Technicians who look after racks of 2U storage servers must open a server without taking it out of the rack, and now and then lift it away. We need a pair of slide rails that carries the server in a four-post 19-inch rack, draws it fully into the aisle and holds it there. It must not run back or drop out until someone releases it on purpose. The rails must fit to the posts and come off them without tools, in indoor, dusty racks.

We expect to sell 60,000 pairs a year. The maker is a metal-hardware shop. Its assembly line has no welding, and every extra die must be argued for.

| Need | Target or limit |
|---|---|
| Server | 30 kg, centre of mass 250 mm behind its front standoff |
| Travel | at least 570 mm |
| Hand force to slide it | at most 50 N |
| Push on the server when locked out | 200 N, stays out |
| Run to the open end at 0.3 m/s | no damage |
| Finger force on any release | at most 30 N |
| Rack (EIA-310) | posts 660 to 790 mm apart, up to 3.2 mm thick; opening 450 mm, hole columns 465.1 mm apart; holes 9.5 mm square or 7.1 mm round, outer two of one unit 31.75 mm apart |
| Height on the post | one unit, 44.45 mm |
| Server sides | 428 mm apart; standoffs with 6.5 mm heads and 4 mm necks at 0, 175.5, 417.5 and 436 mm behind the front one; M4 holes at 142 and 216 mm |
| Server ears | M5 screw, 16 mm at most, 1.5 N m, at the unit's middle hole |
| Mass of the pair, with screws | at most 2.8 kg |
| Cost to make | at most €17 a pair |

## Design

**What 30 kg does when it hangs in the aisle**

Each rail carries 30 × 9.81 / 2 = 147 N, standing on edge. The server leaves (450 − 428) / 2 = 11 mm a side at the posts. Whatever travels through the front post, and the latch beside it, must share that.

The other cases are 100 N a rail against the lock and a blow at the open end of ½ × 15 × 0.3² = 0.68 J a rail.

**Choosing the layout**

| Question | Options | Decision |
|---|---|---|
| Members | two or three | Two members of 640 mm, the most a 660 mm rack takes, with 180 mm of overlap give 460 mm. Three reach 570. |
| Running surfaces | plain or balls | The inner joint's reactions are 286 + 139 N a rail. Plain steel at a friction of 0.2 needs 2 × 425 × 0.2 = 170 N. Balls. |
| Member material | aluminium extrusion or steel strip | Aluminium needs steel race inserts against denting. Steel strip forms its own races and suits the cost limit. |
| Strip thickness | 1.2 or 1.5 mm | The three sections unroll to about 125 mm in all. The extra 0.3 mm adds 0.35 kg a pair and takes 2.48 kg past 2.8. So 1.2 mm. |
| Left and right | handed or common | A common rail saves a set of dies. Pegs and keyholes are symmetric about the long axis, so the same rail turns over for the other side. |
| Rack depth | several lengths or a sliding end | A sliding rear bracket covers the range with one rail. |

**Three members in 10.1 mm**

The members are 591, 595 and 584 mm long, outer to inner. The intermediate moves 268 mm and the inner another 372 mm, 640 mm in all. The slide is 10.1 mm thick. Only the inner two members pass the post, and they reach 7.5 mm from the server, which leaves 3.5 mm for the front latch.

The balls are 2.5 mm, 64 to a rail, eight at each end of every row, because the load bears there. Right out, the centre of mass is 383 mm ahead of the outer rows' front group. That bends the intermediate by 147 × 383 = 56 N m. Its walls are folded double; with an estimated section modulus of 457 mm³ the stress is about 123 MPa, against 355 MPa yield. The front group carries 147 × (383 + 258) / 258 = 365 N, an average of 46 N a ball.

**Holding it out, then letting it go**

A 12 mm long fin bent from the intermediate's web stands between two pawls in the inner member, with 0.8 mm of play. The rear pawl stops the server falling out and the front one stops it running back. Their faces are raked 12° to swing free; the load's line still passes 1.3 mm from the pivot, on the side that draws them in. Both pawls are the same piece, one of them turned over.

Two sliders, 219 mm apart, each pull forward 4.5 mm and lift a pawl with a 30° wedge. The blue one frees the way in and the white one the way out. The pull is about 13 N by estimate.

A catch under the intermediate meets a tab of the outer member. It keeps the intermediate out while the server is fed in, and a pin on the returning inner member swings it clear.

When the inner member is taken away, its ball cage runs on 5.5 mm and snaps onto barbs of the front guide. It then waits at the mouth for the next insertion.

**The blow at the open end**

Stopped within 0.5 mm, 0.68 J means an average of about 1,350 N. A plate between the two webs meets two pins and squeezes a polyurethane buffer instead. At an estimated 5 mm of squeeze the average is 135 N.

**Gripping any EIA-310 post**

Each end has a zinc block with two 6.9 mm pins for round holes. On the pins slide 9 mm square collars for square holes; a round hole pushes them back against springs. A 5 mm bridge between the pins takes the ear screw, and with its boss gives 7.5 mm of thread.

Hooked latches snap behind the post edge 3.5 mm from the flange, enough for 3.2 mm sheet.

The rear bracket slides 195 mm. Its nuts seat on spacers 1.8 mm high, while the bracket is 1.52 mm thick, so it stays free and the posts set the length. At 790 mm it still wraps 172 mm of the outer member.

**Pieces and how they are made**

At 120,000 rails a year dedicated tools pay, and with no welding the fixed joints are riveted, staked, pressed or screwed. Brackets and latches have separate dies front and rear: the rear ones slide along the outer member, the front ones let the inner two pass.

| Pieces | Material and process | What the shape must respect |
|---|---|---|
| Three members | S355 strip, punched, roll formed, zinc plated | constant section; stops lanced or bent afterwards |
| Brackets | DC01, 1.52 mm, progressive die | one thickness, reliefs at bends |
| Latches; stop plate | S355, 1.52 and 1.21 mm, die | rounded corners, play on pivots, seats coined 0.3 mm deep for the pivot heads |
| Inner cage, release link | DC01, 0.38 and 1.21 mm, die | cage pockets pierced flat |
| Leaf and strip springs | spring steel with zinc flake; stainless 301 at the server | bends overset for preload |
| Pawls, catch | sintered steel, blackened | flat, two levels at most |
| Guide, sliders; retainers; buffer | acetal; PA6; TPU, moulded | draft, simple parting |
| Peg blocks, collars | zinc die casting | draft, one pull |
| Pivots, posts, pins, spacers | C10C, cold headed | shoulders set the running play |

Balls, M4 × 12 clinch studs, flange nuts and the small fixing rivets are bought. The coil springs are wound from stainless wire.

**Order of assembly**

1. Fit collars, springs, peg blocks and latches to both brackets.
2. Lay link, pawls, spring and sliders in the inner member and rivet them in under headed posts. Add the server's retaining leaf.
3. Rivet the catch to the intermediate, run in the filled cage, stake the guide, and lay on stop plate, buffer and outer ball retainers.
4. Rivet stop pins and front bracket to the outer member. Run the intermediate in from the rear and bend the end tab down behind it.
5. Slide on the rear bracket, press the studs in through the intermediate's access holes, and add spacers and nuts.
6. Insert the inner member from the front.

**Check against the brief**

| Target | Verdict |
|---|---|
| 30 kg right out | To be tested. Rated 35 kg; the intermediate is at about 123 MPa at 30 kg. |
| Travel 570 mm | Met: 640 mm |
| Slide force 50 N | To be tested |
| 200 N on the lock | To be tested through pawls, fin, catch, tab and front latch |
| Stop at 0.3 m/s | To be tested |
| Releases 30 N | To be tested. Sliders about 13 N, front latch about 22 N by estimate |
| Posts 660 to 790 mm | Met: about 630 to 815 mm |
| Post holes and thickness | Met: 6.9 mm pins in 7.1 mm, 9 mm collars in 9.5 mm, 3.5 mm hook gap for 3.2 mm; pins 31.75 mm apart, (465.1 − 428) / 2 = 18.55 mm from the server |
| Height 44.45 mm | Met on the drawing: the flanges are 44 mm, which leaves 0.45 mm for tolerance. On plain arms the rear latch's pivot heads would make 44.44 mm, with nothing left. So the heads sink 0.3 mm into the arms of both latches, which share the rivet: 44.44 − 2 × 0.3 = 43.84 mm, still to be gauged. |
| Server standoffs and M4 screws | Met: 7 mm entries for 6.5 mm heads, 4.2 mm slots for 4 mm necks, 4.5 mm screw holes, all at the brief's spacing |
| Ear screw | To be tested. 1.5 N m pulls about 1.5 kN, and the bridge is estimated to give way at 2.1 kN. |
| Rails on and off the posts without tools | Met: sprung latches at both ends, whose hooks swing 1 mm clear of the post edge |
| Mass 2.8 kg | Met: 2.48 kg with screws |
| €17 a pair | Not costed; pieces, dies and assembly must be priced before release. Served by the common rail, the shared pawl and plain steel strip. |

**What stays open**

- Closing has no buffer, so the server must be walked home. A hard shove can set the front flange back. The outer member's end tab needs a buffer, unless the buyer, still to be asked, can live without.
- Sideways load relies on the server tying the two rails together. One rail alone is weak that way; the pair's sway is still to be worked out.
- A server much under 10 kg may not pull the cage off its barbs. Ask the buyer if any is planned.
- The races are greased but open, so dust can reach them. The slide force must be tested dusty too; above 50 N, the members need wipers.

design.py (build123d, millimetres) builds the pieces and their assembly, and ends with product, the parts list, where each made piece names the folder of its shop programs. Its other words: bodies: what moves as one, the first standing still; show: about six seconds of the product at work; stands: false if it is held, hung or bolted down; mounted: what a wall, door or bench holds; carries: the load of its use; yearly: how many are made in a year; spec: the ratings, loads, sizes and flows of such a product; tools: tool points with their payload. Part 1 of 2:

FILE: design.py
"""Tool-less three-member ball slides for a 19-inch rack, a pair.

A rail lies on its chassis face (z = 0) with x = 0 on the rear flange, and draws out to +x.
The pieces at either end are built with x = 0 on their own flange and the post at -x.
"""
from math import asin, atan2, cos, degrees, radians, sin, tan

from build123d import *


DEPTH = 620  # flange to flange, closed; the pegs need 10 more to go in between the posts
THICK = 10.1  # chassis face to the back of the outer member
SECOND_RAIL = (61, -78, 0)
MEMBER_T = 1.2
PLATE_T, PLATE_R, LATCH_R = 1.52, 0.8, 1.25  # brackets and latches, 16 gauge
LINK_T = 1.21  # release link and stop plate, 18 gauge
LEAF_T, CHASSIS_LEAF_T, LEAF_R = 0.61, 0.76, 5  # leaf springs
WEB = THICK + PLATE_T  # top of the brackets

# Races
BALL_D, RACE_R, BALL_Z = 2.5, 1.3, 4.2
SEAT = RACE_R - BALL_D / 2  # each race is set in by this; a slide is gauged and takes the grade of ball that runs without play
HEM_R, HEM_WRAP = 0.96, 30
OUTER_ROW = 17.25
INNER_ROW = OUTER_ROW + 2 * SEAT - 2 * (RACE_R + MEMBER_T + HEM_R) * cos(radians(HEM_WRAP))
OUTER_UNDER, MID_UNDER = THICK - MEMBER_T, 6.3
MID_TOP = MID_UNDER + MEMBER_T
BALL_PITCH, BALLS_AT_END = 6, 8
CRIMP_L, OUTER_CRIMP, MID_CRIMP = 3, -0.7, 0.6

# Members: ends, strokes and holes
OUTER_X, MID_X, INNER_X = (16, 607), (19, 614), (25.5, 609.5)
MID_STROKE, INNER_STROKE = 268, 372
OUTER_HOLES, OUTER_HOLE_D = (215, 318.5), 5
WINDOW_X, WINDOW = 379, (12, 7.5)
END_TAB_W, TAB_R = 27, 1  # the intermediate member closes on this tab
END_TAB_L = MID_X[0] + TAB_R - OUTER_X[0]
ACCESS_D = 6.5  # the studs are pressed in through the intermediate member
MOUTH = (10, 14.6)  # notch for the front latch
NOSE_L, NOSE_W = 12, 11  # the inner member's rear end tapers, to find the mouth
KEYHOLES, KEY_L, KEY_NECK, KEY_HEAD = (133, 151.5, 393.5, 569), 9, 4.2, 7  # standoffs: neck 4, head 6.5
SIGHT_HOLE, SCREW_HOLES, SCREW_HOLE_D = 221, (353, 427), 4.5  # M4 into the chassis; heads of 8 x 3.1 pass everything
INNER_WINDOW_X, INNER_WINDOW = 274.5, (13, 8)
INNER_SLOT_X, INNER_SLOT_Y, INNER_SLOT = 494, 3.5, (18, 3)
ROOF = 5  # all that the inner member carries stays below this

# Ball cages and front guide
RETAINER_T, RETAINER_H, RETAINER_SPAN, CAGE_END = 1.2, 4.3, 300, 3
OVERRUN = 8  # what the buffer can give
RETAINER_X = OUTER_X[1] - CRIMP_L - OVERRUN / 2 - CAGE_END - RETAINER_SPAN / 2 - MID_STROKE / 2
CAGE_T, CAGE_R, CAGE_TOP, CAGE_ANGLE, CAGE_SPAN, CAGE_HOLE = 0.38, 0.2, 6.25, 82, 174, 2.4
CAGE_INSET = 0.39  # the pockets lie inside the balls' centres and keep them in the race
GUIDE_X, GUIDE_T, GUIDE_PLATE, GUIDE_PEGS = 586, 1, 8.3, [(4, 4.2), (13, 4.2)]
CHEEK_X, CHEEK_Y, CHEEK_Z, CHEEK_FLARE, GROOVE_Y = 596, (10.9, 12.1), 1.7, (7, 0.4), 9.3
FINGER_L, FINGER_W, FINGER_Y, BARB_L, BARB_Y, THROAT = 12, 3.2, 4.15, 2.6, 5.1, 8.7
PARK = 5.5  # the cage goes this much further when the inner member is taken out
CAGE_X = CHEEK_X - PARK - CAGE_END - CAGE_SPAN / 2 - INNER_STROKE / 2
CAGE_STOP_X = CAGE_X - CAGE_SPAN / 2 - CAGE_END - 0.3  # puts the cage back in step as the slide closes
CAGE_STOP_Y, CAGE_STOP_W, CAGE_STOP_DROP, LANCE_L = 6, 4, 1.1, 5

# Lock: right out, a fin of the intermediate member stands between two pawls of the inner member
FIN_X, FIN_L, FIN_Y, FIN_Z, LOCK_PLAY = 593, 12, 5.4, 1.6, 0.8
LANE = FIN_Y - 0.5  # all else keeps inside this, and passes the fin
LOCK_X = FIN_X - INNER_STROKE + LOCK_PLAY / 2
PAWL_X, PAWL_T, PAWL_BITE, PAWL_RAKE, PAWL_SWING = 25.5, 3, 2, 12, 9.5
PAWL_FINGER, LOBE, LOBE_R = (24.8, 2), (-14, 2), 2.5
BOW_T, BOW_W, BOW_R, BOW_CAMBER, BOW_X, BOW_Y, BOW_ARM = 0.38, 2.8, 1.9, 2.5, 12, 3.5, 11.4
STOP_D = 4
CLOSING_PIN = (FIN_X + FIN_L / 2 + STOP_D / 2, -FIN_Y - MEMBER_T / 2)

# Releases: both sliders are pulled forward, and a wedge on each lifts the tail of its pawl
TRAVEL, WEDGE_ANGLE, WEDGE_H = 4.5, 30, 3.2
DISCONNECT_POST, LINK_POST, LOCKOUT_POSTS = 298, 323, (478, 524)
DISCONNECT_X, LOCKOUT_X, DISH_L = 265, 484, 11.5  # rear ends of the thumb pads
PLATE_Z, SLIDER_EDGE, ARM_Y, LUG_H, BODY_END = (1.3, 2.95), 8.8, 6.1, 1.05, 12
LINK_Y, LINK_HOOK_X, LINK_HOOK_W, LINK_HOOK_Y = (5.1, 8.4), 502, 4.8, 2
RETURN_D, RETURN_WIRE, RETURN_L = 2.8, 0.4, 15
CHASSIS_LEAF_X, CHASSIS_LEAF_RIVETS = 537, [(-2, -2), (2, 2)]

# Intermediate member's catch and buffered stop
TAB_L, TAB_W, TAB_DROP = 3.5, 5, 1.25  # in the outer member's window
TAB_X = WINDOW_X - WINDOW[0] / 2 + TAB_L
CATCH_ARM, CATCH_TAIL, CATCH_SWING, TOOTH, TOOTH_TIP = 22, 20, 8, (8, 4.3), 1.5
CATCH_X = TAB_X - MID_STROKE + LOCK_PLAY - CATCH_ARM
TRIP_PIN = (CATCH_X + 28.5, -STOP_D / 2)
STOP_PIN_X, STOP_PIN_Y = 375, 12.6
STOP_X = STOP_PIN_X - STOP_D / 2 - MID_STROKE
STOP_W, STOP_BAR, BUFFER_L, BUFFER_W, BUFFER_ROOM, BUFFER_T = 31, 6, 28, 15, 20, 1.2
BUFFER_X = STOP_X - STOP_BAR - BUFFER_L

# Post faces, EIA-310: holes 9.5 square or 7.1 round, 465.1 apart, 450 between posts
CHASSIS_W, POST_GAP = 428, 3.5  # both hooks take posts up to 3.2 thick
PEG_Y, PEG_Z, POST_EDGE = 31.75 / 2, (465.1 - CHASSIS_W) / 2, (450 - CHASSIS_W) / 2
FLANGE_W, FLANGE_HOLE, FLANGE_WINDOW_Z = 44, 9.2, 14.2
BLOCK_H, BLOCK_DEEP, HOUSING_W, BRIDGE_T, BRIDGE_Z = 11.7, 10, 12.2, 5, 14  # a bridge thick enough for the ear screw
POCKET, POCKET_DEEP = (9.5, 10.5), 8.5
PIN_D, PIN_OUT, PIN_BORE, PIN_HOLLOW = 6.9, 7, 3.6, 13.5
BOSS_D, BOSS_OUT, EAR_SCREW = 6.8, 1, 5  # the chassis ear seats on the pins and takes an M5 screw, 16 long at most
STAKE_Y, STAKE_UP = 7.3, 1.5
COLLAR, COLLAR_BORE, COLLAR_OUT, LIP_W, LIP_T = 9, 7.1, 4.5, 10.1, 1
SPRING_D, SPRING_WIRE, SPRING_L = 8.3, 0.5, POCKET_DEEP - LIP_T

# Rear bracket and latch
SLEEVE_X, SLEEVE_PLAY = (39.5, 358), 0.2
SLEEVE_IN = OUTER_ROW + RACE_R + MEMBER_T + SLEEVE_PLAY
WALL_RELIEF = SLEEVE_IN - PLATE_R - 1.5
STUDS, STUD_D, STUD_L = (48, 148), 4, 12
SLOT_W, ADJUST = 8, 195
SPACER_D, SPACER_H, SPACER_BORE = 7.8, 1.8, 4.2
RIB_X, RIB_Y, RIB, RIB_H = 49, 11.4, (29, 1.6), 0.8
DIMPLES, DIMPLE_D, DIMPLE_H = [(18.5, -RIB_Y), (18.5, RIB_Y), (353, 0)], 2, 0.6
REAR_SHOULDER, REAR_WINDOW = 11.3, (10, 17)
REAR_PIVOT, EAR_R, PIVOT_PLAY = 33.5, 3.2, 0.15
PIVOT_Z = 15
ARM_IN = SLEEVE_IN + PIVOT_PLAY
LOOP_X, LOOP_LEG, LOOP_BAR, LOOP_TOP, LOOP_BOW = -20, 4.5, 7.5, 22.5, 2.5
LOOP_HOLE_X, LOOP_HOLE_Y, LOOP_HOLE_D = -16.5, 14.5, 2.5
ARM_Z, HOOK_Z, HORN_Z = (3, 9), 14, 15.3
REAR_HOOK, REAR_RAMP, REAR_SWING = -POST_GAP, (-7.7, -12), 6.5
REAR_SPRING_RIVETS, STEM_W, STEM_END, WING_X, WING_TIP, WING_ANGLE = (27, 36.5), 7, 40.5, (21, 27), 21.4, 10.1

# Front bracket and latch
FRONT_X, FRONT_WINDOW = (13, 82), (34, 13.8)
RIM_X, RIM_LEG = 5, 2.5  # the walls run on toward the flange as low rims
RIVET_Y = 13.4
FLUSH_RIVETS = [(x, y) for x in (48, 74) for y in (-RIVET_Y, RIVET_Y)]
DOMED_RIVETS = [(19, -RIVET_Y), (77.5, 0)]
FRONT_PIVOT, FRONT_HOOK, FRONT_HOOK_Z, FRONT_SWING = 29, -POST_GAP, 13.6, 6.5
FRONT_NOSE = 0.5 - PIN_OUT  # behind the pins' tips, clear of the chassis ear
CHEEK_OUT = FRONT_WINDOW[1] / 2 - PIVOT_PLAY
CROSSBAR_X, CROSSBAR_Z = (16, 23), 16.5  # high enough for cheeks that bear a finger's full force
FRONT_SPRING_RIVETS = [(53, -1.9), (48.8, 1.9)]
FRONT_SPRING_X, FRONT_SPRING_W, FRONT_SPRING_ROOT = (19, 55.5), 8, 42
FRONT_SPRING_HOLE_X, FRONT_SPRING_HOLE_D = 31, 1.5

# Rivets: shank, hole and countersink
SMALL_D, SMALL_HOLE, SMALL_SINK, SMALL_L = 2, 2.1, 3.3, 3.5
RIVET_D, RIVET_HOLE, RIVET_SINK, RIVET_CONE = 3, 3.1, 5.8, 120
TAIL_D, TAIL_HOLE, TAIL_SINK = 2.4, 2.5, 3.5
PIVOT_D, PIVOT_HOLE, PIVOT_HEAD = 3, 3.15, (4.6, 0.45)
PIVOT_SINK = 0.3  # the heads sink into the latches, to stay within one unit
AXLE_D, AXLE_HOLE, AXLE_TAIL, AXLE_TAIL_HOLE, AXLE_SINK = 5.2, 5.3, 4, 4.1, 5.4  # pawl rivets
POST_D, POST_SLOT, POST_L, POST_HEAD = 3.6, 3.8, PAWL_T + 0.1, (7, 0.6)

LOW = (Align.CENTER, Align.CENTER, Align.MIN)
FROM_X = (Align.MIN, Align.CENTER)
SIDES = (-1, 1)


def layer(start, steps, t, depth, heading=0):
    """One layer of a bent strip, so deep from its right face. Each step is a flat run, then a bend (left is positive) and its inside radius."""
    edges, way = [], Vector(1, 0).rotate(Axis.Z, heading)
    at = Vector(start) + way.rotate(Axis.Z, 90) * depth
    for run, angle, radius in steps:
        if run:
            edges.append(Edge.make_line(at, at + way * run))
            at += way * run
        if angle:
            centre = at + way.rotate(Axis.Z, 90) * (radius + t - depth if angle > 0 else -radius - depth)
            arc = [centre + (at - centre).rotate(Axis.Z, angle * f) for f in (0, 0.5, 1)]
            edges.append(Edge.make_three_point_arc(*arc))
            at, way = arc[2], way.rotate(Axis.Z, angle)
    return edges


def bent(start, steps, t, heading=0):
    """Section of a bent strip."""
    right, left = (layer(start, steps, t, depth, heading) for depth in (0, t))
    return Face(Wire(right + left + [Edge.make_line(right[0] @ 0, left[0] @ 0), Edge.make_line(right[-1] @ 1, left[-1] @ 1)]))


def rounded(corners):
    """A polygon; a third number rounds that corner."""
    face = Face(Wire.make_polygon([c[:2] for c in corners]))
    for x, y, r in (c for c in corners if len(c) == 3):
        face = face.fillet_2d(r, [face.vertices().sort_by_distance((x, y, 0))[0]])
    return face


def both_sides(corners):
    """The whole outline from its +y half."""
    return rounded(corners + [(x, -y, *r) for x, y, *r in reversed(corners)])


def channel(z, steps, t, x0, x1):
    """A symmetric section from its half, with the web's underside at z."""
    with BuildPart() as part:
        with BuildSketch(Plane.YZ.offset(x0)):
            add(bent((0, z), steps, t))
            mirror(about=Plane.YZ)
        extrude(amount=x1 - x0)
    return part.part


def race_wall(row, under, wrap, radius, turn):
    """A web that slopes down to a row of balls and wraps it."""
    slope = radians(90 - wrap)
    run = (under - radius * (1 - cos(slope)) - BALL_Z - RACE_R * cos(slope)) / sin(slope)
    flat = row - SEAT + RACE_R * sin(slope) - run * cos(slope) - radius * sin(slope)
    return [(flat, wrap - 90, radius), (run, -wrap - turn, RACE_R)]


def inner_wall(radius=1, wrap=35):
    reach = RACE_R + MEMBER_T + radius
    lean = degrees(asin((BALL_Z - MEMBER_T - radius) / reach))
    return [(INNER_ROW + SEAT - reach * cos(radians(lean)), 90 + lean, radius), (0, -lean - wrap, RACE_R)]


OUTER_SECTION = race_wall(OUTER_ROW, OUTER_UNDER, 30, 1.5, 45)
MID_SECTION = race_wall(INNER_ROW, MID_UNDER, 35, 1, HEM_WRAP) + 2 * [(0, 90 + HEM_WRAP, HEM_R)] + [(0, -HEM_WRAP - 45, RACE_R)]
INNER_SECTION = inner_wall()
SLEEVE_SECTION = [(SLEEVE_IN - PLATE_R, -90, PLATE_R), (THICK - PLATE_R - BALL_Z, -40, SLEEVE_IN - OUTER_ROW)]
RIM_SECTION = SLEEVE_SECTION[:1] + [(RIM_LEG, 0, 0)]
STOP_PINS = [(STOP_PIN_X, s * STOP_PIN_Y) for s in SIDES]
BRACKET_RIVETS = [(DEPTH - x, -y) for x, y in FLUSH_RIVETS + DOMED_RIVETS]
PAWL_RIVETS = [(LOCK_X + s * PAWL_X, 0) for s in SIDES]
INNER_POSTS = [(LOCK_X + s * BOW_X, BOW_Y) for s in SIDES] + [(x, 0) for x in (DISCONNECT_POST, LINK_POST, *LOCKOUT_POSTS)]
CATCH_POSTS = [(CATCH_X - CATCH_TAIL + s * BOW_X, -BOW_Y) for s in SIDES]
PEG_HOLES = [(GUIDE_X + x, y) for x, y in GUIDE_PEGS]
LEAF_RIVETS = [(CHASSIS_LEAF_X + x, y) for x, y in CHASSIS_LEAF_RIVETS]
INNER_SINKS = [(LEAF_RIVETS, SMALL_HOLE, SMALL_SINK), (INNER_POSTS + [TRIP_PIN, CLOSING_PIN], TAIL_HOLE, TAIL_SINK), (PAWL_RIVETS, AXLE_TAIL_HOLE, AXLE_SINK)]
FIN_ROOT, FIN_LEG = FIN_Y + MEMBER_T + TAB_R, MID_UNDER - TAB_R - FIN_Z


def ball_places(span):
    """Balls are bunched at the ends of a cage, where the load bears."""
    return [s * (span / 2 - i * BALL_PITCH) for s in SIDES for i in range(BALLS_AT_END)]


def tab_length(leg):
    return leg + radians(90) * (TAB_R + MEMBER_T / 2)


def formed(blank, under, lances, crimp, push):
    """Lances a member's stops (root, tip, y, width, rise), and crimps both races against the retainers' running out."""
    with BuildPart() as part:
        add(blank)
        for root, tip, y, width, rise in lances:
            with Locations(((root + tip) / 2, y, under)):
                Box(tip - root, width, MEMBER_T, align=LOW, mode=Mode.SUBTRACT)
            with BuildSketch(Plane.XZ.offset(-y)):
                add(rounded([(root, under), (tip, under + rise), (tip, under + rise + MEMBER_T), (root, under + MEMBER_T)]))
            extrude(amount=width / 2, both=True)
        for s in SIDES:
            lip = blank & Solid.make_box(CRIMP_L, 4, 2).moved(Pos(crimp[0], s * crimp[1] - 2, crimp[2]))
            add(lip, mode=Mode.SUBTRACT)
            add(lip.moved(Pos(0, s * push, 0)))
    return part.part


def outer_punches():
    with BuildSketch() as holes:
        with Locations(*[(OUTER_X[0], s * (END_TAB_W + MEMBER_T) / 2) for s in SIDES]):
            Rectangle(2 * END_TAB_L, MEMBER_T)
        with Locations(*[(x, 0) for x in STUDS]):
            Circle(STUD_D / 2)
        with Locations(*[(x, 0) for x in OUTER_HOLES]):
            Circle(OUTER_HOLE_D / 2)
        with Locations((WINDOW_X, 0)):
            RectangleRounded(*WINDOW, 0.6)
        with Locations((TAB_X - TAB_L / 2, 0)):
            Rectangle(TAB_L, TAB_W, mode=Mode.SUBTRACT)
    return holes.sketch


def outer_blank():
    with BuildPart() as part:
        add(channel(OUTER_UNDER, OUTER_SECTION, MEMBER_T, *OUTER_X))
        extrude(outer_punches(), THICK, dir=(0, 0, 1), mode=Mode.SUBTRACT)
        with Locations(*[(x, y, THICK) for x, y in BRACKET_RIVETS]):
            Hole(RIVET_HOLE / 2, 2)
        with Locations(*[(x, y, THICK) for x, y in STOP_PINS]):
            CounterSinkHole(TAIL_HOLE / 2, TAIL_SINK / 2, 2, 90)
    return part.part


def make_outer_member():
    crimp = (OUTER_X[1] - CRIMP_L, OUTER_ROW + 2, BALL_Z - 2.3)
    with BuildPart() as part:
        add(formed(outer_blank(), OUTER_UNDER, [(TAB_X - TAB_L, TAB_X, 0, TAB_W, -TAB_DROP)], crimp, OUTER_CRIMP))
        with Locations((OUTER_X[0], 0, OUTER_UNDER)):
            Box(2 * END_TAB_L, END_TAB_W, MEMBER_T, align=LOW, mode=Mode.SUBTRACT)
        with BuildSketch(Plane.XZ):
            add(bent((OUTER_X[0] + END_TAB_L, THICK), [(0, 90, TAB_R), (END_TAB_L - tab_length(0), 0, 0)], MEMBER_T, 180))
        extrude(amount=END_TAB_W / 2, both=True)
    return part.part


def mid_punches():
    from_root = (Align.CENTER, Align.MIN)
    with BuildSketch() as holes:
        with Locations((FIN_X, -FIN_ROOT)):
            Rectangle(FIN_L + 2 * MEMBER_T, tab_length(FIN_LEG) + MEMBER_T, align=from_root)
            Rectangle(FIN_L, tab_length(FIN_LEG), align=from_root, mode=Mode.SUBTRACT)
        with Locations((CATCH_X + CATCH_ARM + TOOTH[0] / 2 - 0.3, 0)):  # the catch's tooth seats on this slot's inner edge
            RectangleRounded(TOOTH[0] + 2.4, 2 * TOOTH[1], 0.6, align=from_root)
        with Locations(*[(x, 0) for x in STUDS]):
            Circle(ACCESS_D / 2)
        with Locations((MID_X[1], 0)):
            RectangleRounded(2 * MOUTH[0], MOUTH[1], 1)
    return holes.sketch


def mid_blank():
    with BuildPart() as part:
        add(channel(MID_UNDER, MID_SECTION, MEMBER_T, *MID_X))
        extrude(mid_punches(), THICK, dir=(0, 0, 1), mode=Mode.SUBTRACT)
        with Locations(*[(x, y, MID_TOP) for x, y in CATCH_POSTS + PEG_HOLES]):
            CounterSinkHole(TAIL_HOLE / 2, TAIL_SINK / 2, 2, 90)
        with Locations((CATCH_X, 0, MID_TOP)):
            CounterSinkHole(AXLE_TAIL_HOLE / 2, AXLE_SINK / 2, 2, 90)
    return part.part


def make_intermediate_member():
    crimp = (MID_X[0], (OUTER_ROW + INNER_ROW) / 2 + 2, BALL_Z + 0.4)
    lances = [(CAGE_STOP_X - LANCE_L, CAGE_STOP_X, s * CAGE_STOP_Y, CAGE_STOP_W, -CAGE_STOP_DROP) for s in SIDES]
    lances += [(BUFFER_X - LANCE_L, BUFFER_X, 0, BUFFER_W, TAB_DROP)]
    with BuildPart() as part:
        add(formed(mid_blank(), MID_UNDER, lances, crimp, MID_CRIMP))
        with Locations((FIN_X, tab_length(FIN_LEG) / 2 - FIN_ROOT, MID_UNDER)):
            Box(FIN_L, tab_length(FIN_LEG), MEMBER_T, align=LOW, mode=Mode.SUBTRACT)
        with BuildSketch(Plane.YZ.offset(FIN_X)):
            add(bent((-FIN_ROOT, MID_UNDER), [(0, -90, TAB_R), (FIN_LEG, 0, 0)], MEMBER_T))
        extrude(amount=FIN_L / 2, both=True)
    return part.part


def inner_punches():
    with BuildSketch() as holes:
        with Locations(*[(x + KEY_L / 2, 0) for x in KEYHOLES]):
            SlotCenterToCenter(KEY_L, KEY_NECK)
        with Locations(*[(x + KEY_L, 0) for x in KEYHOLES]):
            Circle(KEY_HEAD / 2)
        with Locations(*[(x, 0) for x in (SIGHT_HOLE, *SCREW_HOLES)]):
            Circle(SCREW_HOLE_D / 2)
        with Locations((INNER_WINDOW_X, 0)):
            RectangleRounded(*INNER_WINDOW, 1)
        with Locations(*[(INNER_SLOT_X, s * INNER_SLOT_Y) for s in SIDES]):
            SlotOverall(*INNER_SLOT)
    return holes.sketch


def nose_corner():
    """What a slanted cut in the flat strip takes from one side of the rolled section."""
    past = 0.5
    line = Wire(layer((0, 0), INNER_SECTION + [(past, 0, 0)], MEMBER_T, MEMBER_T / 2))
    with BuildPart() as part:
        for across in (5 + (line.length - 5) * i / 16 for i in range(17)):
            at, way = line @ (across / line.length), line % (across / line.length)
            cut = NOSE_L * (across - NOSE_W / 2) / (line.length - past - NOSE_W / 2)
            with BuildSketch(Plane((INNER_X[0] - 1, at.X, at.Y), (1, 0, 0), (0, way.X, way.Y))):
                Rectangle(cut + 1, 1.5 * MEMBER_T, align=FROM_X)
        loft(ruled=True)
    return part.part

def make_inner_member():
    corner = nose_corner()
    with BuildPart() as part:
        add(channel(0, INNER_SECTION, MEMBER_T, *INNER_X))
        add([corner, corner.mirror(Plane.XZ)], mode=Mode.SUBTRACT)
        extrude(inner_punches(), MEMBER_T, dir=(0, 0, 1), mode=Mode.SUBTRACT)
        for places, hole, sink in INNER_SINKS:
            with Locations(*[Location((x, y, 0), (180, 0, 0)) for x, y in places]):
                CounterSinkHole(hole / 2, sink / 2, 2, 90)
    return part.part


def make_ball_retainer():  # the balls snap into its round pockets; one edge is bevelled for the outer member's wall
    h, t = RETAINER_H / 2, RETAINER_T / 2
    with BuildPart() as part:
        with BuildSketch(Plane.YZ):
            add(rounded([(-h, -t), (h, -t), (h, 0), (h - 1, t), (-h, t)]))
        extrude(amount=RETAINER_SPAN / 2 + CAGE_END, both=True)
        with Locations(*[(x, 0) for x in ball_places(RETAINER_SPAN)]):
            Sphere(RACE_R, mode=Mode.SUBTRACT)
    return part.part


def make_ball_cage():
    a, under, end = radians(CAGE_ANGLE), CAGE_TOP - CAGE_T, CAGE_SPAN / 2 + CAGE_END
    inset = CAGE_INSET + CAGE_T
    run = (under - CAGE_R * (1 - cos(a)) - BALL_Z + inset * cos(a)) / sin(a)
    flat = INNER_ROW - (inset + CAGE_R) * sin(a) - run * cos(a)
    plate = end - (CHEEK_X - GUIDE_X)
    throat, wide = plate - FINGER_L, BARB_Y + 0.3
    with BuildPart() as part:
        add(channel(under, [(flat, -CAGE_ANGLE, CAGE_R), (run + 2, 0, 0)], CAGE_T, -end, end))
        for s in SIDES:
            with BuildSketch(Plane((0, s * INNER_ROW, BALL_Z), (1, 0, 0), (0, -s * sin(a), -cos(a)))):
                with Locations(*[(x, 0) for x in ball_places(CAGE_SPAN)]):
                    Circle(CAGE_HOLE / 2)
            extrude(amount=1.2, mode=Mode.SUBTRACT)
        with BuildSketch():  # the notch clears the guide, whose barbs snap in behind the throat when the inner member is taken out
            add(both_sides([(end, GUIDE_PLATE + 0.3), (plate - 0.3, GUIDE_PLATE + 0.3, 1), (plate - 0.3, wide, 1), (throat + 2.5, wide, 0.4),
                            (throat + 2.5, THROAT / 2, 0.3), (throat + 0.6, THROAT / 2, 0.3), (throat + 0.6, wide, 0.4), (throat - 3.5, wide, 1)]))
        extrude(amount=THICK, mode=Mode.SUBTRACT)
    return part.part


def guide_moulding():
    """z = 0 lies on the intermediate member's web. Two cheeks, backed by its walls, lead the inner member onto the balls."""
    (inside, outside), low, mouth = CHEEK_Y, CHEEK_Z - MID_UNDER, MID_X[1] - GUIDE_X
    edge, fin, root = MOUTH[1] / 2, FIN_X + FIN_L / 2 + 0.2 - GUIDE_X, FINGER_Y - FINGER_W
    with BuildPart() as part:
        with BuildSketch(Plane.YZ.offset(CHEEK_X - GUIDE_X)):
            add(rounded([(edge, 0), (inside + 0.5, 0, 1.1), (outside, -GUIDE_T), (outside - 0.05, low), (inside + 0.03, low),
                         (inside - 0.03, -1.5 * GUIDE_T), (GROOVE_Y, -GUIDE_T / 2), (GROOVE_Y - 0.5, -GUIDE_T), (edge, -GUIDE_T)]))
        extrude(amount=MID_X[1] - CHEEK_X, dir=(1, 0, 0))
        for z, y in ((-1.5 * GUIDE_T, inside - 0.1), (low, inside)):
            with BuildSketch(Plane.XY.offset(z)):
                add(rounded([(mouth - CHEEK_FLARE[0], y), (mouth + 1, y), (mouth + 1, y + CHEEK_FLARE[1])]))
        loft(mode=Mode.SUBTRACT)
        with BuildSketch():  # a finger holds the parked cage: its barb is shallow going in and steep coming out
            add(rounded([(0, root), (0, FINGER_Y), (0.7 - FINGER_L, FINGER_Y), (-FINGER_L, BARB_Y), (-FINGER_L - BARB_L, FINGER_Y), (-FINGER_L - BARB_L, root + 1.2)]))
            Rectangle(mouth - MOUTH[0], GUIDE_PLATE, align=(Align.MIN, Align.MIN))
        extrude(amount=GUIDE_T, dir=(0, 0, -1))
        mirror(about=Plane.XZ)
        with Locations((0, -LANE - 0.3, 0)):
            Box(fin, FIN_ROOT - LANE, GUIDE_T, align=(Align.MIN, Align.MAX, Align.MAX), mode=Mode.SUBTRACT)
            Box(CHEEK_X - GUIDE_X, GUIDE_PLATE, GUIDE_T, align=(Align.MIN, Align.MAX, Align.MAX), mode=Mode.SUBTRACT)
    return part.part


def make_front_guide():
    with BuildPart() as part:
        add(guide_moulding())
        with Locations(*GUIDE_PEGS):
            add(turned([(0, 0), (TAIL_D / 2, 0)] + flared(MEMBER_T)))
    return part.part


def make_pawl():  # its raked face butts on the fin and holds itself in; the front one is the same piece turned over
    def on_face(y):
        return PAWL_X - (FIN_L + LOCK_PLAY) / 2 - (y - FIN_Y) * tan(radians(PAWL_RAKE)), -y

    (reach, back), nose, side = PAWL_FINGER, on_face(FIN_Y + PAWL_BITE), FIN_Y - 1
    with BuildPart() as part:
        with BuildSketch():
            add(rounded([(LOBE[0] - 1, LOBE[1]), (LOBE[0] - 1, -2.2, 1.5), (0, -side), (8, -side - 0.3, 5), (nose[0] - 1.5, nose[1], 2), (*nose, 0.3),
                         (*on_face(side), 0.4), (reach, -side, 0.8), (reach, -back, 0.4), (16, -back, 10), (0, 3), (-3, 0.6), (LOBE[0], 0.6)]))
            Circle(LANE)
            with Locations(LOBE):
                Circle(LOBE_R)
            Circle(AXLE_HOLE / 2, mode=Mode.SUBTRACT)
        extrude(amount=PAWL_T, dir=(0, 0, 1))
    return part.part


def arm_tilt(tip):
    """Slope of a spring's arm, from its loop round a post to its tip at y = tip."""
    outer = BOW_R + BOW_T
    return degrees(asin((BOW_Y - tip) / Vector(BOW_ARM, outer).length) - atan2(outer, BOW_ARM))


def make_pawl_spring():  # a strip on edge with one arm for each pawl; its loops turn freely on two posts, so its back bends too
    camber = radians(BOW_CAMBER)
    run = (BOW_X + (BOW_R - LEAF_R - BOW_T) * sin(camber)) / cos(camber)
    middle = BOW_Y + BOW_R * cos(camber) - run * sin(camber) - (LEAF_R + BOW_T) * (1 - cos(camber))
    steps = [(0, BOW_CAMBER, LEAF_R), (run, arm_tilt(-PAWL_FINGER[1]) - 180 - BOW_CAMBER, BOW_R), (BOW_ARM, 0, 0)]
    with BuildPart() as part:
        with BuildSketch():
            add(bent((0, middle), steps, BOW_T))
            mirror(about=Plane.YZ)
        extrude(amount=BOW_W, dir=(0, 0, 1))
    return part.part


def make_catch_spring():  # a hairpin round one post: its leg rests on the other, and its arm presses the catch's tail
    lean, leg = degrees(asin((POST_D / 2 + BOW_T + BOW_R) / (2 * BOW_X))), 2 * BOW_X + POST_D
    start = Vector(BOW_X, BOW_Y) + Vector(-leg, BOW_R).rotate(Axis.Z, lean)
    with BuildPart() as part:
        with BuildSketch():
            add(bent(start, [(leg, arm_tilt(0) - 180 - lean, BOW_R), (BOW_ARM, 0, 0)], BOW_T, lean))
        extrude(amount=BOW_W, dir=(0, 0, 1))
    return part.part


def wedge(way):
    """Outline of a slider's wedge, from its back to the flat that seats the rear (-1) or front (1) pawl."""
    lobe, angle, seat = Vector(LOBE).rotate(Axis.Z, PAWL_SWING), radians(WEDGE_ANGLE), LOBE[1] + LOBE_R
    foot = LOCK_X + way * (PAWL_X - lobe.X) - (LOBE_R + (lobe.Y - seat) * cos(angle)) / sin(angle) - TRAVEL
    top = foot - WEDGE_H / tan(angle)
    return [(top - 1.5, LINK_Y[1], 0.6), (top - 1.5, seat - WEDGE_H, 0.6), (top, seat - WEDGE_H, 0.6), (foot, seat), (foot + 3, seat)]


def slider(rear, post, side, tail=0):
    """A thumb pad on the inner member's floor, with a fork under a post's head and a peg for the return spring."""
    seat, fork = post - POST_D / 2 - RETURN_L, post + POST_HEAD[0] / 2
    corner = (Align.MIN, Align.MIN, Align.MIN)
    with BuildPart() as part:
        with Locations((rear, -LANE, 0)):
            Box(post - BODY_END - rear, LANE + side, PLATE_Z[1], align=corner)
            Box(DISH_L + 4, LANE + side, ROOF - MEMBER_T, align=corner)
        with BuildSketch(Plane.XY.offset(PLATE_Z[0])):
            add(rounded([(rear - tail, -LANE), (fork, -LANE, 1), (fork, SLIDER_EDGE, 1), (rear - tail, SLIDER_EDGE)]))
        extrude(amount=PLATE_Z[1] - PLATE_Z[0], dir=(0, 0, 1))
        with BuildSketch(Plane.XY.offset(PLATE_Z[0] + 0.2)):
            with Locations((rear + 2, side - 1.2)):
                RectangleRounded(DISH_L, 2 * SLIDER_EDGE, 1, align=(Align.MIN, Align.MAX))
        extrude(amount=ROOF, mode=Mode.SUBTRACT)
        with Locations((seat, 0, 0)):
            Box(fork - seat, POST_SLOT, ROOF, align=(*FROM_X, Align.MIN), mode=Mode.SUBTRACT)
        with Locations((seat, 0, POST_L / 2)):
            Box(RETURN_L - TRAVEL - 1.5, 1.3, 1.3, align=(*FROM_X, Align.CENTER))
    return part.part


def make_disconnect_slider():  # lets the inner member come out
    ramp = wedge(-1)
    (back, *_), (end, seat) = ramp[0], ramp[-1]
    with BuildPart() as part:
        add(slider(DISCONNECT_X, DISCONNECT_POST, seat - 0.2))
        with BuildSketch():
            add(rounded(ramp + [(end, LINK_Y[1])]))
        extrude(amount=PLATE_Z[0], dir=(0, 0, 1))
        with BuildSketch(Plane.XY.offset(PLATE_Z[0])):
            add(rounded([(back, SLIDER_EDGE)] + ramp[1:] + [(end + 2, ARM_Y, 2), (DISCONNECT_X, ARM_Y), (DISCONNECT_X, SLIDER_EDGE)]))
        extrude(amount=PLATE_Z[1] - PLATE_Z[0], dir=(0, 0, 1))
        with BuildSketch():
            with Locations((INNER_WINDOW_X - TRAVEL / 2, 0)):
                RectangleRounded(INNER_WINDOW[0] - TRAVEL, INNER_WINDOW[1] - 0.3, 1)
        extrude(amount=-LUG_H)
    return part.part


def make_lockout_slider():  # lets the chassis go back in
    rear, front = LOCKOUT_POSTS
    with BuildPart() as part:
        add(slider(LOCKOUT_X, front, LANE, LOCKOUT_X - rear + POST_HEAD[0] / 2 + TRAVEL))
        with BuildSketch():
            with Locations((rear + POST_SLOT / 2 + 0.3, 0)):
                SlotOverall(20, POST_SLOT, align=(Align.MAX, Align.CENTER))
        extrude(amount=ROOF, mode=Mode.SUBTRACT)
        with Locations((LINK_HOOK_X, LINK_HOOK_Y - 0.1, 0)):
            Box(LINK_HOOK_W + 0.1, LANE, PLATE_Z[0], align=(Align.CENTER, Align.MIN, Align.MIN), mode=Mode.SUBTRACT)
        with BuildSketch():
            with Locations(*[(INNER_SLOT_X - TRAVEL / 2, s * INNER_SLOT_Y) for s in SIDES]):
                SlotOverall(INNER_SLOT[0] - TRAVEL, INNER_SLOT[1] - 0.3)
        extrude(amount=-LUG_H)
    return part.part


def make_release_link():  # from the lock-out slider to the front pawl, past the screws and keyholes
    ramp, (inside, outside) = wedge(1), LINK_Y
    rear, front = DISCONNECT_POST - BODY_END + TRAVEL + 0.5, LINK_POST + 5
    hook = [LINK_HOOK_X + s * LINK_HOOK_W / 2 for s in SIDES]
    with BuildPart() as part:
        with BuildSketch():
            add(rounded(ramp[:-1] + [(rear, ramp[-1][1], 0.4), (rear, -LANE, 0.6), (front, -LANE, 1), (front, inside, 2), (hook[0], inside, 0.2),
                                     (hook[0], LINK_HOOK_Y, 0.6), (hook[1], LINK_HOOK_Y, 0.6), (hook[1], outside, 0.6)]))
            for post, length in ((DISCONNECT_POST, 2 * BODY_END), (LINK_POST, POST_SLOT + TRAVEL + 0.6)):
                with Locations((post + POST_SLOT / 2 + 0.3, 0)):
                    SlotOverall(length, POST_SLOT, align=(Align.MAX, Align.CENTER), mode=Mode.SUBTRACT)
        extrude(amount=LINK_T, dir=(0, 0, 1))
    return part.part


def make_intermediate_catch():
    """Let go, its tooth swings in before the outer member's tab and keeps the intermediate member out."""
    (length, width), pin = TOOTH, TRIP_PIN[0] - CATCH_X
    tooth = [Vector(CATCH_ARM + x, y).rotate(Axis.Z, CATCH_SWING) for x, y in ((0, 0), (TOOTH_TIP, 0), (length, width - TOOTH_TIP), (length, width), (0, width))]
    tail = -CATCH_TAIL - 3
    with BuildPart() as part:
        with BuildSketch():
            add(rounded([(tail, 0, 0.5), (-3, 0), (0, -3), (12, 0, 10), (pin + 1.5, 0, 2), (pin + 11, 6.4, 0.5), (pin + 11, tooth[3].Y, 0.5),
                         (tooth[3].X, tooth[3].Y), (tooth[4].X, tooth[4].Y), (0, 4), (tail, 3, 1)]))
            Circle(LANE)
            Circle(AXLE_HOLE / 2, mode=Mode.SUBTRACT)
        extrude(amount=PAWL_T, dir=(0, 0, -1))
        with BuildSketch():
            add(rounded([(p.X, p.Y, 0.2) for p in tooth]))
        extrude(amount=MEMBER_T + TAB_DROP, dir=(0, 0, 1))
    return part.part


def make_stop_plate():  # lies between the two webs; right out it meets the stop pins and squeezes the buffer against a lance
    front = BUFFER_L + STOP_BAR
    with BuildPart() as part:
        with BuildSketch():
            add(both_sides([(-LANCE_L - 4, STOP_W / 2, 1.5), (front, STOP_W / 2, 0.6), (front, TAB_W, 0.6), (front - 1.2, TAB_W - 1.2, 0.6)]))
            add(both_sides([(-LANCE_L, BUFFER_W / 2 + 0.15, 0.4), (-1, BUFFER_W / 2 + 0.15, 0.4), (0, BUFFER_ROOM / 2, 0.6), (BUFFER_L, BUFFER_ROOM / 2, 0.6)]), mode=Mode.SUBTRACT)
        extrude(amount=LINK_T, dir=(0, 0, 1))
    return part.part


def make_buffer():  # its waist leaves room to bulge
    end, waist = BUFFER_ROOM / 2 - 0.2, BUFFER_W / 2
    with BuildPart() as part:
        with BuildSketch():
            add(both_sides([(0, end, 0.8), (2, end, 0.8), (4, waist, 2), (BUFFER_L - 4, waist, 2), (BUFFER_L - 2, end, 0.8), (BUFFER_L, end, 0.8)]))
        extrude(amount=BUFFER_T, dir=(0, 0, 1))
    return part.part


def leaf(steps, plan, holes, start, t):
    """A leaf spring: its side view along x, cut to its plan, with rivet holes."""
    with BuildPart() as part:
        with BuildSketch(Plane.XZ):
            add(bent((start, 0), steps, t))
        extrude(amount=20, both=True)
        with BuildSketch():
            add(plan)
            with Locations(*holes):
                Circle(SMALL_HOLE / 2, mode=Mode.SUBTRACT)
        extrude(amount=20, both=True, mode=Mode.INTERSECT)
    return part.part


def make_chassis_leaf():  # its eye drops over the head of the front standoff; it presses on the web and ends in a lifting tab
    eye, root, rise, fall, lift = KEYHOLES[-1] - CHASSIS_LEAF_X, 5, 10, 2, 25
    steps = [(2 * root, rise, LEAF_R), (7, -rise - fall, LEAF_R)]
    arch = layer((-root, 0), steps, CHASSIS_LEAF_T, 0)[-1] @ 1
    run = (arch.Y - (LEAF_R + CHASSIS_LEAF_T) * (1 - cos(radians(fall)))) / sin(radians(fall))
    steps += [(run, fall + lift, LEAF_R), (4.5, 0, 0)]
    with BuildSketch() as plan:
        add(both_sides([(-root, LANE, 1), ((layer((-root, 0), steps, CHASSIS_LEAF_T, 0)[-1] @ 1).X, LANE, 2)]))
        with Locations((eye, 0)):
            Circle(KEY_HEAD / 2 - 0.1, mode=Mode.SUBTRACT)
    return leaf(steps, plan.sketch, CHASSIS_LEAF_RIVETS, -root, CHASSIS_LEAF_T)


def bracket(walls, outline, window, pivot, ear_in, outward, rim=None):
    """What both brackets share: lipped side walls, web, two latch ears, and the flange for the post."""
    root, top = PLATE_T + PLATE_R, PEG_Z + BLOCK_H / 2 + 0.3
    with BuildPart() as part:
        add(channel(THICK, SLEEVE_SECTION, PLATE_T, *walls))
        if rim:
            add(channel(THICK, RIM_SECTION, PLATE_T, rim, walls[0]))
        with BuildSketch(Plane.XY.offset(THICK)):
            add(both_sides([(root, FLANGE_W / 2)] + outline + [(walls[0], WALL_RELIEF)]))
        extrude(amount=PLATE_T, dir=(0, 0, 1))
        with BuildSketch(Plane.XZ):
            add(bent((root, WEB), [(0, -90, PLATE_R)], PLATE_T, 180))
        extrude(amount=FLANGE_W / 2, both=True)
        with BuildSketch(Plane.YZ):
            add(rounded([(-FLANGE_W / 2, WEB + PLATE_R), (FLANGE_W / 2, WEB + PLATE_R), (FLANGE_W / 2, top, 1), (-FLANGE_W / 2, top, 1)]))
            with Locations(*[(s * PEG_Y, PEG_Z) for s in SIDES]):
                RectangleRounded(FLANGE_HOLE, FLANGE_HOLE, 0.8, mode=Mode.SUBTRACT)
            with Locations((0, PEG_Z - 3)):
                SlotCenterToCenter(6, BOSS_D + 0.2, rotation=90, mode=Mode.SUBTRACT)
        extrude(amount=PLATE_T)
        with Locations(*[Location((0, s * STAKE_Y, PEG_Z + STAKE_UP), (0, -90, 0)) for s in SIDES]):
            CounterSinkHole(TAIL_HOLE / 2, TAIL_SINK / 2, 2, 90)
        with Locations((0, 0, THICK)):
            Box(2 * window[0], window[1], FLANGE_WINDOW_Z - THICK, align=LOW, mode=Mode.SUBTRACT)
        with BuildPart(mode=Mode.PRIVATE) as ear:
            with BuildSketch(Plane.YZ.offset(pivot)):
                if outward:
                    add(bent((ear_in - PLATE_R, THICK), [(0, 90, PLATE_R)], PLATE_T))
                else:
                    add(bent((ear_in + root, WEB), [(0, -90, PLATE_R)], PLATE_T, 180))
            extrude(amount=EAR_R, both=True)
            with BuildSketch(Plane.XZ.offset(-ear_in)):
                with Locations((pivot, PIVOT_Z)):
                    Circle(EAR_R)
                    Rectangle(2 * EAR_R, EAR_R, align=(Align.CENTER, Align.MAX))
                    Circle(SMALL_HOLE / 2, mode=Mode.SUBTRACT)
                split(bisect_by=Plane.XZ.offset(-WEB - PLATE_R), keep=Keep.BOTTOM)
            extrude(amount=-PLATE_T)
        with BuildSketch(Plane.XY.offset(THICK)):  # the ears' metal and their reliefs come out of the web
            line, away = (ear_in - PLATE_R, 1) if outward else (ear_in + root, -1)
            with Locations((pivot, line + away * 4)):
                Rectangle(2 * (EAR_R + PLATE_T), 8)
            with Locations(*[(pivot + s * (EAR_R + PLATE_T / 2), line) for s in SIDES]):
                Circle(PLATE_T / 2)
            mirror(about=Plane.XZ)
        extrude(amount=PLATE_T, mode=Mode.SUBTRACT)
        add([ear.part, ear.part.mirror(Plane.XZ)])
    return part.part


def boss(size, h, lower):
    """A pressed rib or dimple with walls at 45 degrees, from its flat top; its underside is the same shape, lower."""
    with BuildPart() as part:
        for z, grow in ((WEB - lower, 2 * h), (WEB - lower + h, 0)):
            with BuildSketch(Plane.XY.offset(z)):
                SlotOverall(size[0] + grow, size[1] + grow) if size[0] > size[1] else Circle((size[0] + grow) / 2)
        loft()
    return part.part


def make_rear_bracket():
    waist = SLEEVE_IN - PLATE_T - PLATE_R
    outline = [(REAR_SHOULDER, FLANGE_W / 2, 0.8), (REAR_SHOULDER, SLEEVE_IN, 0.8), (REAR_PIVOT, SLEEVE_IN), (REAR_PIVOT, waist), (SLEEVE_X[0], waist)]
    with BuildPart() as part:
        add(bracket(SLEEVE_X, outline, REAR_WINDOW, REAR_PIVOT, SLEEVE_IN - PLATE_T, True))
        with BuildSketch():
            with Locations(((STUDS[0] + STUDS[1] + ADJUST) / 2, 0)):
                SlotOverall(STUDS[1] - STUDS[0] + ADJUST + SPACER_D, SLOT_W)
        extrude(amount=WEB, mode=Mode.SUBTRACT)
        for places, size, h in (([(RIB_X, s * RIB_Y) for s in SIDES], RIB, RIB_H), (DIMPLES, (DIMPLE_D, DIMPLE_D), DIMPLE_H)):
            for place in places:
                add(boss(size, h, 0).moved(Pos(*place)))
                add(boss(size, h, PLATE_T).moved(Pos(*place)), mode=Mode.SUBTRACT)
        with Locations(*[Location((x, 0, THICK), (180, 0, 0)) for x in REAR_SPRING_RIVETS]):
            CounterSinkHole(SMALL_HOLE / 2, SMALL_SINK / 2, 2, 90)
    return part.part

def make_front_bracket():
    relief = RIM_X - 1.6
    outline = [(relief, FLANGE_W / 2, 0.8), (relief, WALL_RELIEF)]
    with BuildPart() as part:
        add(bracket(FRONT_X, outline, FRONT_WINDOW, FRONT_PIVOT, FRONT_WINDOW[1] / 2, False, RIM_X))
        with Locations(*[(x, y, WEB) for x, y in FLUSH_RIVETS]):
            CounterSinkHole(RIVET_HOLE / 2, RIVET_SINK / 2, 2, RIVET_CONE)
        with Locations(*[(x, y, WEB) for x, y in DOMED_RIVETS]):
            Hole(RIVET_HOLE / 2, 2)
        with Locations(*[Location((x, y, THICK), (180, 0, 0)) for x, y in FRONT_SPRING_RIVETS]):
            CounterSinkHole(SMALL_HOLE / 2, SMALL_SINK / 2, 2, 90)
    return part.part


def stirrup(side, pivot, inside, under, x0, x1, seat):
    """A latch: two side plates on a pivot, bent down from a bar between x0 and x1. The pivot's heads sink into the faces at y = seat."""
    with BuildPart() as part:
        with BuildSketch(Plane.XZ.offset(-inside)):
            add(side)
            with Locations((pivot, PIVOT_Z)):
                Circle(PIVOT_HOLE / 2, mode=Mode.SUBTRACT)
        extrude(amount=PLATE_T, dir=(0, 1, 0))
        with BuildSketch(Plane.XZ.offset(-seat)):
            with Locations((pivot, PIVOT_Z)):
                Circle(PIVOT_HEAD[0] / 2 + PIVOT_PLAY)
        extrude(amount=PIVOT_SINK, both=True, mode=Mode.SUBTRACT)
        mirror(about=Plane.XZ)
        add(channel(under, [(inside - LATCH_R, -90, LATCH_R)], PLATE_T, x0, x1))
    return part.part


def make_rear_latch():
    (low, high), under, leg, top = ARM_Z, LOOP_TOP - PLATE_T, LOOP_X + LOOP_LEG, PIVOT_Z + EAR_R + 0.2
    nose, notch, tooth = SLEEVE_X[0] - (PIVOT_Z - low - 1) * tan(radians(REAR_SWING)), WING_X[1] + 0.8, REAR_SHOULDER + 0.5
    arm = rounded([
        (LOOP_X, under - LATCH_R), (LOOP_X, low, 4), (nose, low, 1), (nose, top, 4), (WING_X[0] + 0.5, top, 1.5),
        (WING_X[0] + 0.5, HORN_Z, 0.8), (notch, HORN_Z, 0.8), (notch, high, 1),  # horn over the spring's wing
        (tooth + 6, high, 1.5), (tooth + 4, HOOK_Z, 1), (tooth + 0.5, HOOK_Z, 1), (tooth, high, 0.8),
        (9, high, 0.8), (8, THICK, 0.8), (5, THICK, 0.8), (4, high, 0.8),  # rests under the web
        (REAR_HOOK, high, 0.8), (REAR_HOOK, HOOK_Z, 0.8), (REAR_RAMP[0], HOOK_Z, 1), (REAR_RAMP[1], high, 1),  # hook and ramp
        (leg, high, 1.5), (leg, under - LATCH_R)])
    edge, front = ARM_IN - LATCH_R, LOOP_X + LOOP_BAR
    with BuildPart() as part:
        add(stirrup(arm, REAR_PIVOT, ARM_IN, under, LOOP_X, leg, ARM_IN + PLATE_T))
        with Locations((LOOP_X, 0, under)):
            Box(2 * LOOP_LEG, 2 * edge, PLATE_T, align=LOW, mode=Mode.SUBTRACT)
        with BuildSketch(Plane.XY.offset(under)):  # the finger bar
            add(both_sides([(LOOP_X + LOOP_BOW, 4, 10), (LOOP_X, 12, 10), (LOOP_X, edge), (leg, edge), (leg, edge - 1.6, 0.8),
                            (front, edge - 1.6, 1), (front, 11, 8), (front + LOOP_BOW, 5, 8)]))
            with Locations(*[(LOOP_HOLE_X, s * LOOP_HOLE_Y) for s in SIDES]):
                Circle(LOOP_HOLE_D / 2, mode=Mode.SUBTRACT)
        extrude(amount=PLATE_T, dir=(0, 0, 1))
    return part.part


def make_front_latch():
    (x0, x1), root = CROSSBAR_X, CROSSBAR_Z - LATCH_R
    heel = THICK + (FRONT_PIVOT - DEPTH + OUTER_X[1]) * tan(radians(FRONT_SWING))  # comes down on the outer member
    shank = (MID_TOP + 0.3, POST_EDGE - 0.15)  # between the intermediate member and the post's edge
    rest = PLATE_T + BRIDGE_T + 1
    with BuildSketch() as cheek:
        add(rounded([
            (x0, root), (x0, root - 0.4), (rest + 2.5, root - 0.4, 3), (rest, BRIDGE_Z, 1.5), (2.4, BRIDGE_Z, 0.8), (0.6, shank[1], 0.8),  # rests under the peg block
            (FRONT_HOOK, shank[1], 0.4), (FRONT_HOOK, FRONT_HOOK_Z, 0.4), (FRONT_HOOK - 0.9, FRONT_HOOK_Z, 0.8), (FRONT_NOSE, POST_EDGE - 0.7, 0.8),  # hook and ramp
            (FRONT_NOSE, shank[0], 0.8), (7.5, shank[0], 1.5), (11.5, heel, 1.5), (FRONT_PIVOT, heel), (FRONT_PIVOT, root - 0.4), (x1, root - 0.4), (x1, root)]))
        with Locations((FRONT_PIVOT, PIVOT_Z)):
            Circle(EAR_R)
    return stirrup(cheek.sketch, FRONT_PIVOT, CHEEK_OUT - PLATE_T, CROSSBAR_Z, x0, x1, CHEEK_OUT - PLATE_T)


def make_rear_latch_spring():
    run = (WING_TIP - STEM_W / 2 - 0.5 - (LEAF_R + LEAF_T) * sin(radians(WING_ANGLE))) / cos(radians(WING_ANGLE))
    with BuildPart() as part:
        add(channel(0, [(STEM_W / 2 + 0.5, WING_ANGLE, LEAF_R), (run, 0, 0)], LEAF_T, *WING_X))
        with BuildSketch():
            add(both_sides([(WING_X[0], STEM_W / 2), (STEM_END, STEM_W / 2, 1)]))
        extrude(amount=LEAF_T, dir=(0, 0, 1))
        with Locations(*[(x, 0, LEAF_T) for x in REAR_SPRING_RIVETS]):
            Hole(SMALL_HOLE / 2)
    return part.part


def make_front_latch_spring():
    """Built from its rivets toward its tip, along the rail."""
    tip, end = FRONT_SPRING_X
    with BuildSketch() as plan:
        add(both_sides([(-end, FRONT_SPRING_W / 2, 1.5), (-tip, FRONT_SPRING_W / 2, 0.8)]))
        with Locations((-FRONT_SPRING_HOLE_X, 0)):
            Circle(FRONT_SPRING_HOLE_D / 2, mode=Mode.SUBTRACT)
    angle = degrees(atan2(CROSSBAR_Z - WEB - LEAF_T, FRONT_SPRING_ROOT - tip - 0.45))  # the tip lifts the latch's crossbar
    steps = [(end - FRONT_SPRING_ROOT, angle, LEAF_R), (FRONT_SPRING_ROOT, 0, 0)]
    return leaf(steps, plan.sketch, [(-x, -y) for x, y in FRONT_SPRING_RIVETS], -end, LEAF_T)


def turned(profile):
    """A round piece from its (radius, z) outline."""
    with BuildPart() as part:
        with BuildSketch(Plane.XZ):
            add(rounded(profile))
        revolve()
    return part.part


def flared(z, d=TAIL_D, sink=TAIL_SINK):
    """A tail, set flush in its countersink at z."""
    return [(d / 2, z - (sink - d) / 2), (sink / 2, z), (0, z)]


def peg_casting():
    """The pins stand along z; z = 0 lies on the flange and x points away from the web."""
    pin_top, low = PLATE_T + PIN_OUT, BRIDGE_Z - PEG_Z
    pegs = [(0, s * PEG_Y) for s in SIDES]
    with BuildPart() as part:
        with BuildSketch():
            with Locations(*pegs):
                RectangleRounded(BLOCK_H, HOUSING_W, 0.8)
        extrude(amount=-BLOCK_DEEP, taper=1)
        fillet(part.edges().group_by(Axis.Z)[0], 0.5)
        with BuildSketch():  # the bridge carries the ear screw's pull to both housings, and widens into their walls
            add(both_sides([(low, STAKE_Y), (-BLOCK_H / 2, STAKE_Y + 1.5), (-BLOCK_H / 2, PEG_Y), (BLOCK_H / 2, PEG_Y)]))
            with Locations(*[(BLOCK_H / 2, s * STAKE_Y) for s in SIDES]):
                Circle(1.2, mode=Mode.SUBTRACT)
        extrude(amount=-BRIDGE_T, taper=1)
        for size, deep in ((POCKET, LIP_T + COLLAR_OUT), ((POCKET[0], POCKET[0]), POCKET_DEEP)):  # the step stops the collar's lips
            with BuildSketch():
                with Locations(*pegs):
                    RectangleRounded(*size, 0.6)
            extrude(amount=-deep, taper=1, mode=Mode.SUBTRACT)
        tip, floor = PIN_D / 2 - 0.17, pin_top - PIN_HOLLOW
        with Locations(*pegs):
            add(turned([(0, -POCKET_DEEP), (PIN_D / 2 + 0.2, -POCKET_DEEP), (PIN_D / 2, 0.3 - POCKET_DEEP), (tip, pin_top, 0.8), (PIN_BORE / 2, pin_top), (PIN_BORE / 2 - 0.4, floor, 0.5), (0, floor)]))
        Cylinder(BOSS_D / 2, PLATE_T + BOSS_OUT, align=LOW)
    return part.part


def make_peg_block():
    with BuildPart() as part:
        add(peg_casting())
        Hole(EAR_SCREW / 2)
        with Locations(*[(STAKE_UP, s * STAKE_Y) for s in SIDES]):
            add(turned([(0, 0), (TAIL_D / 2, 0)] + flared(PLATE_T)))
    return part.part


def make_square_collar():
    with BuildPart() as part:
        with BuildSketch():
            RectangleRounded(COLLAR, COLLAR, 0.8)
        extrude(amount=LIP_T + PLATE_T + COLLAR_OUT, taper=0.6)
        chamfer(part.edges().group_by(Axis.Z)[-1], 0.3)
        with BuildSketch():
            RectangleRounded(COLLAR, LIP_W, 0.8)
        extrude(amount=LIP_T)
        Cone(COLLAR_BORE / 2, COLLAR_BORE / 2 + 0.07, LIP_T + PLATE_T + COLLAR_OUT, align=LOW, mode=Mode.SUBTRACT)
    return part.part


def coil(d, wire, length):
    return turned([(d / 2 - wire, 0), (d / 2, 0), (d / 2, length), (d / 2 - wire, length)])


def make_collar_spring():
    return coil(SPRING_D, SPRING_WIRE, SPRING_L)


def make_return_spring():
    return coil(RETURN_D, RETURN_WIRE, RETURN_L)


def pivot_head():
    """Head and shoulder; z = 0 bears on the ear."""
    under = PIVOT_SINK - PLATE_T - 2 * PIVOT_PLAY
    return [(0, under - PIVOT_HEAD[1]), (PIVOT_HEAD[0] / 2, under - PIVOT_HEAD[1], 0.2), (PIVOT_HEAD[0] / 2, under), (PIVOT_D / 2, under), (PIVOT_D / 2, 0), (SMALL_D / 2, 0)]


def make_pivot_rivet():
    return turned(pivot_head() + [(SMALL_D / 2, PLATE_T), (1.6, PLATE_T), (1.6, PLATE_T + 0.6, 0.4), (0, PLATE_T + 0.6)])


def post_head(shoulder, tail):
    """Head and shoulder; z = 0 bears on the member's web."""
    top = -POST_L - POST_HEAD[1]
    return [(0, top), (POST_HEAD[0] / 2, top, 0.3), (POST_HEAD[0] / 2, -POST_L), (shoulder / 2, -POST_L), (shoulder / 2, 0), (tail / 2, 0)]


def make_pawl_rivet():
    return turned(post_head(AXLE_D, AXLE_TAIL) + flared(MEMBER_T, AXLE_TAIL, AXLE_SINK))


def make_guide_post():
    return turned(post_head(POST_D, TAIL_D) + flared(MEMBER_T))


def pin_head(height):
    return [(0, -height), (STOP_D / 2, -height, 0.2), (STOP_D / 2, 0), (TAIL_D / 2, 0)]


def make_trip_pin():
    return turned(pin_head(ROOF - MEMBER_T) + flared(MEMBER_T))


def make_stop_pin():  # a pointed punch spreads its tail and leaves a pit
    return turned(pin_head(TAB_DROP) + flared(MEMBER_T)[:-1] + [(0.9, MEMBER_T), (0.3, MEMBER_T - 0.5), (0, MEMBER_T - 0.5)])
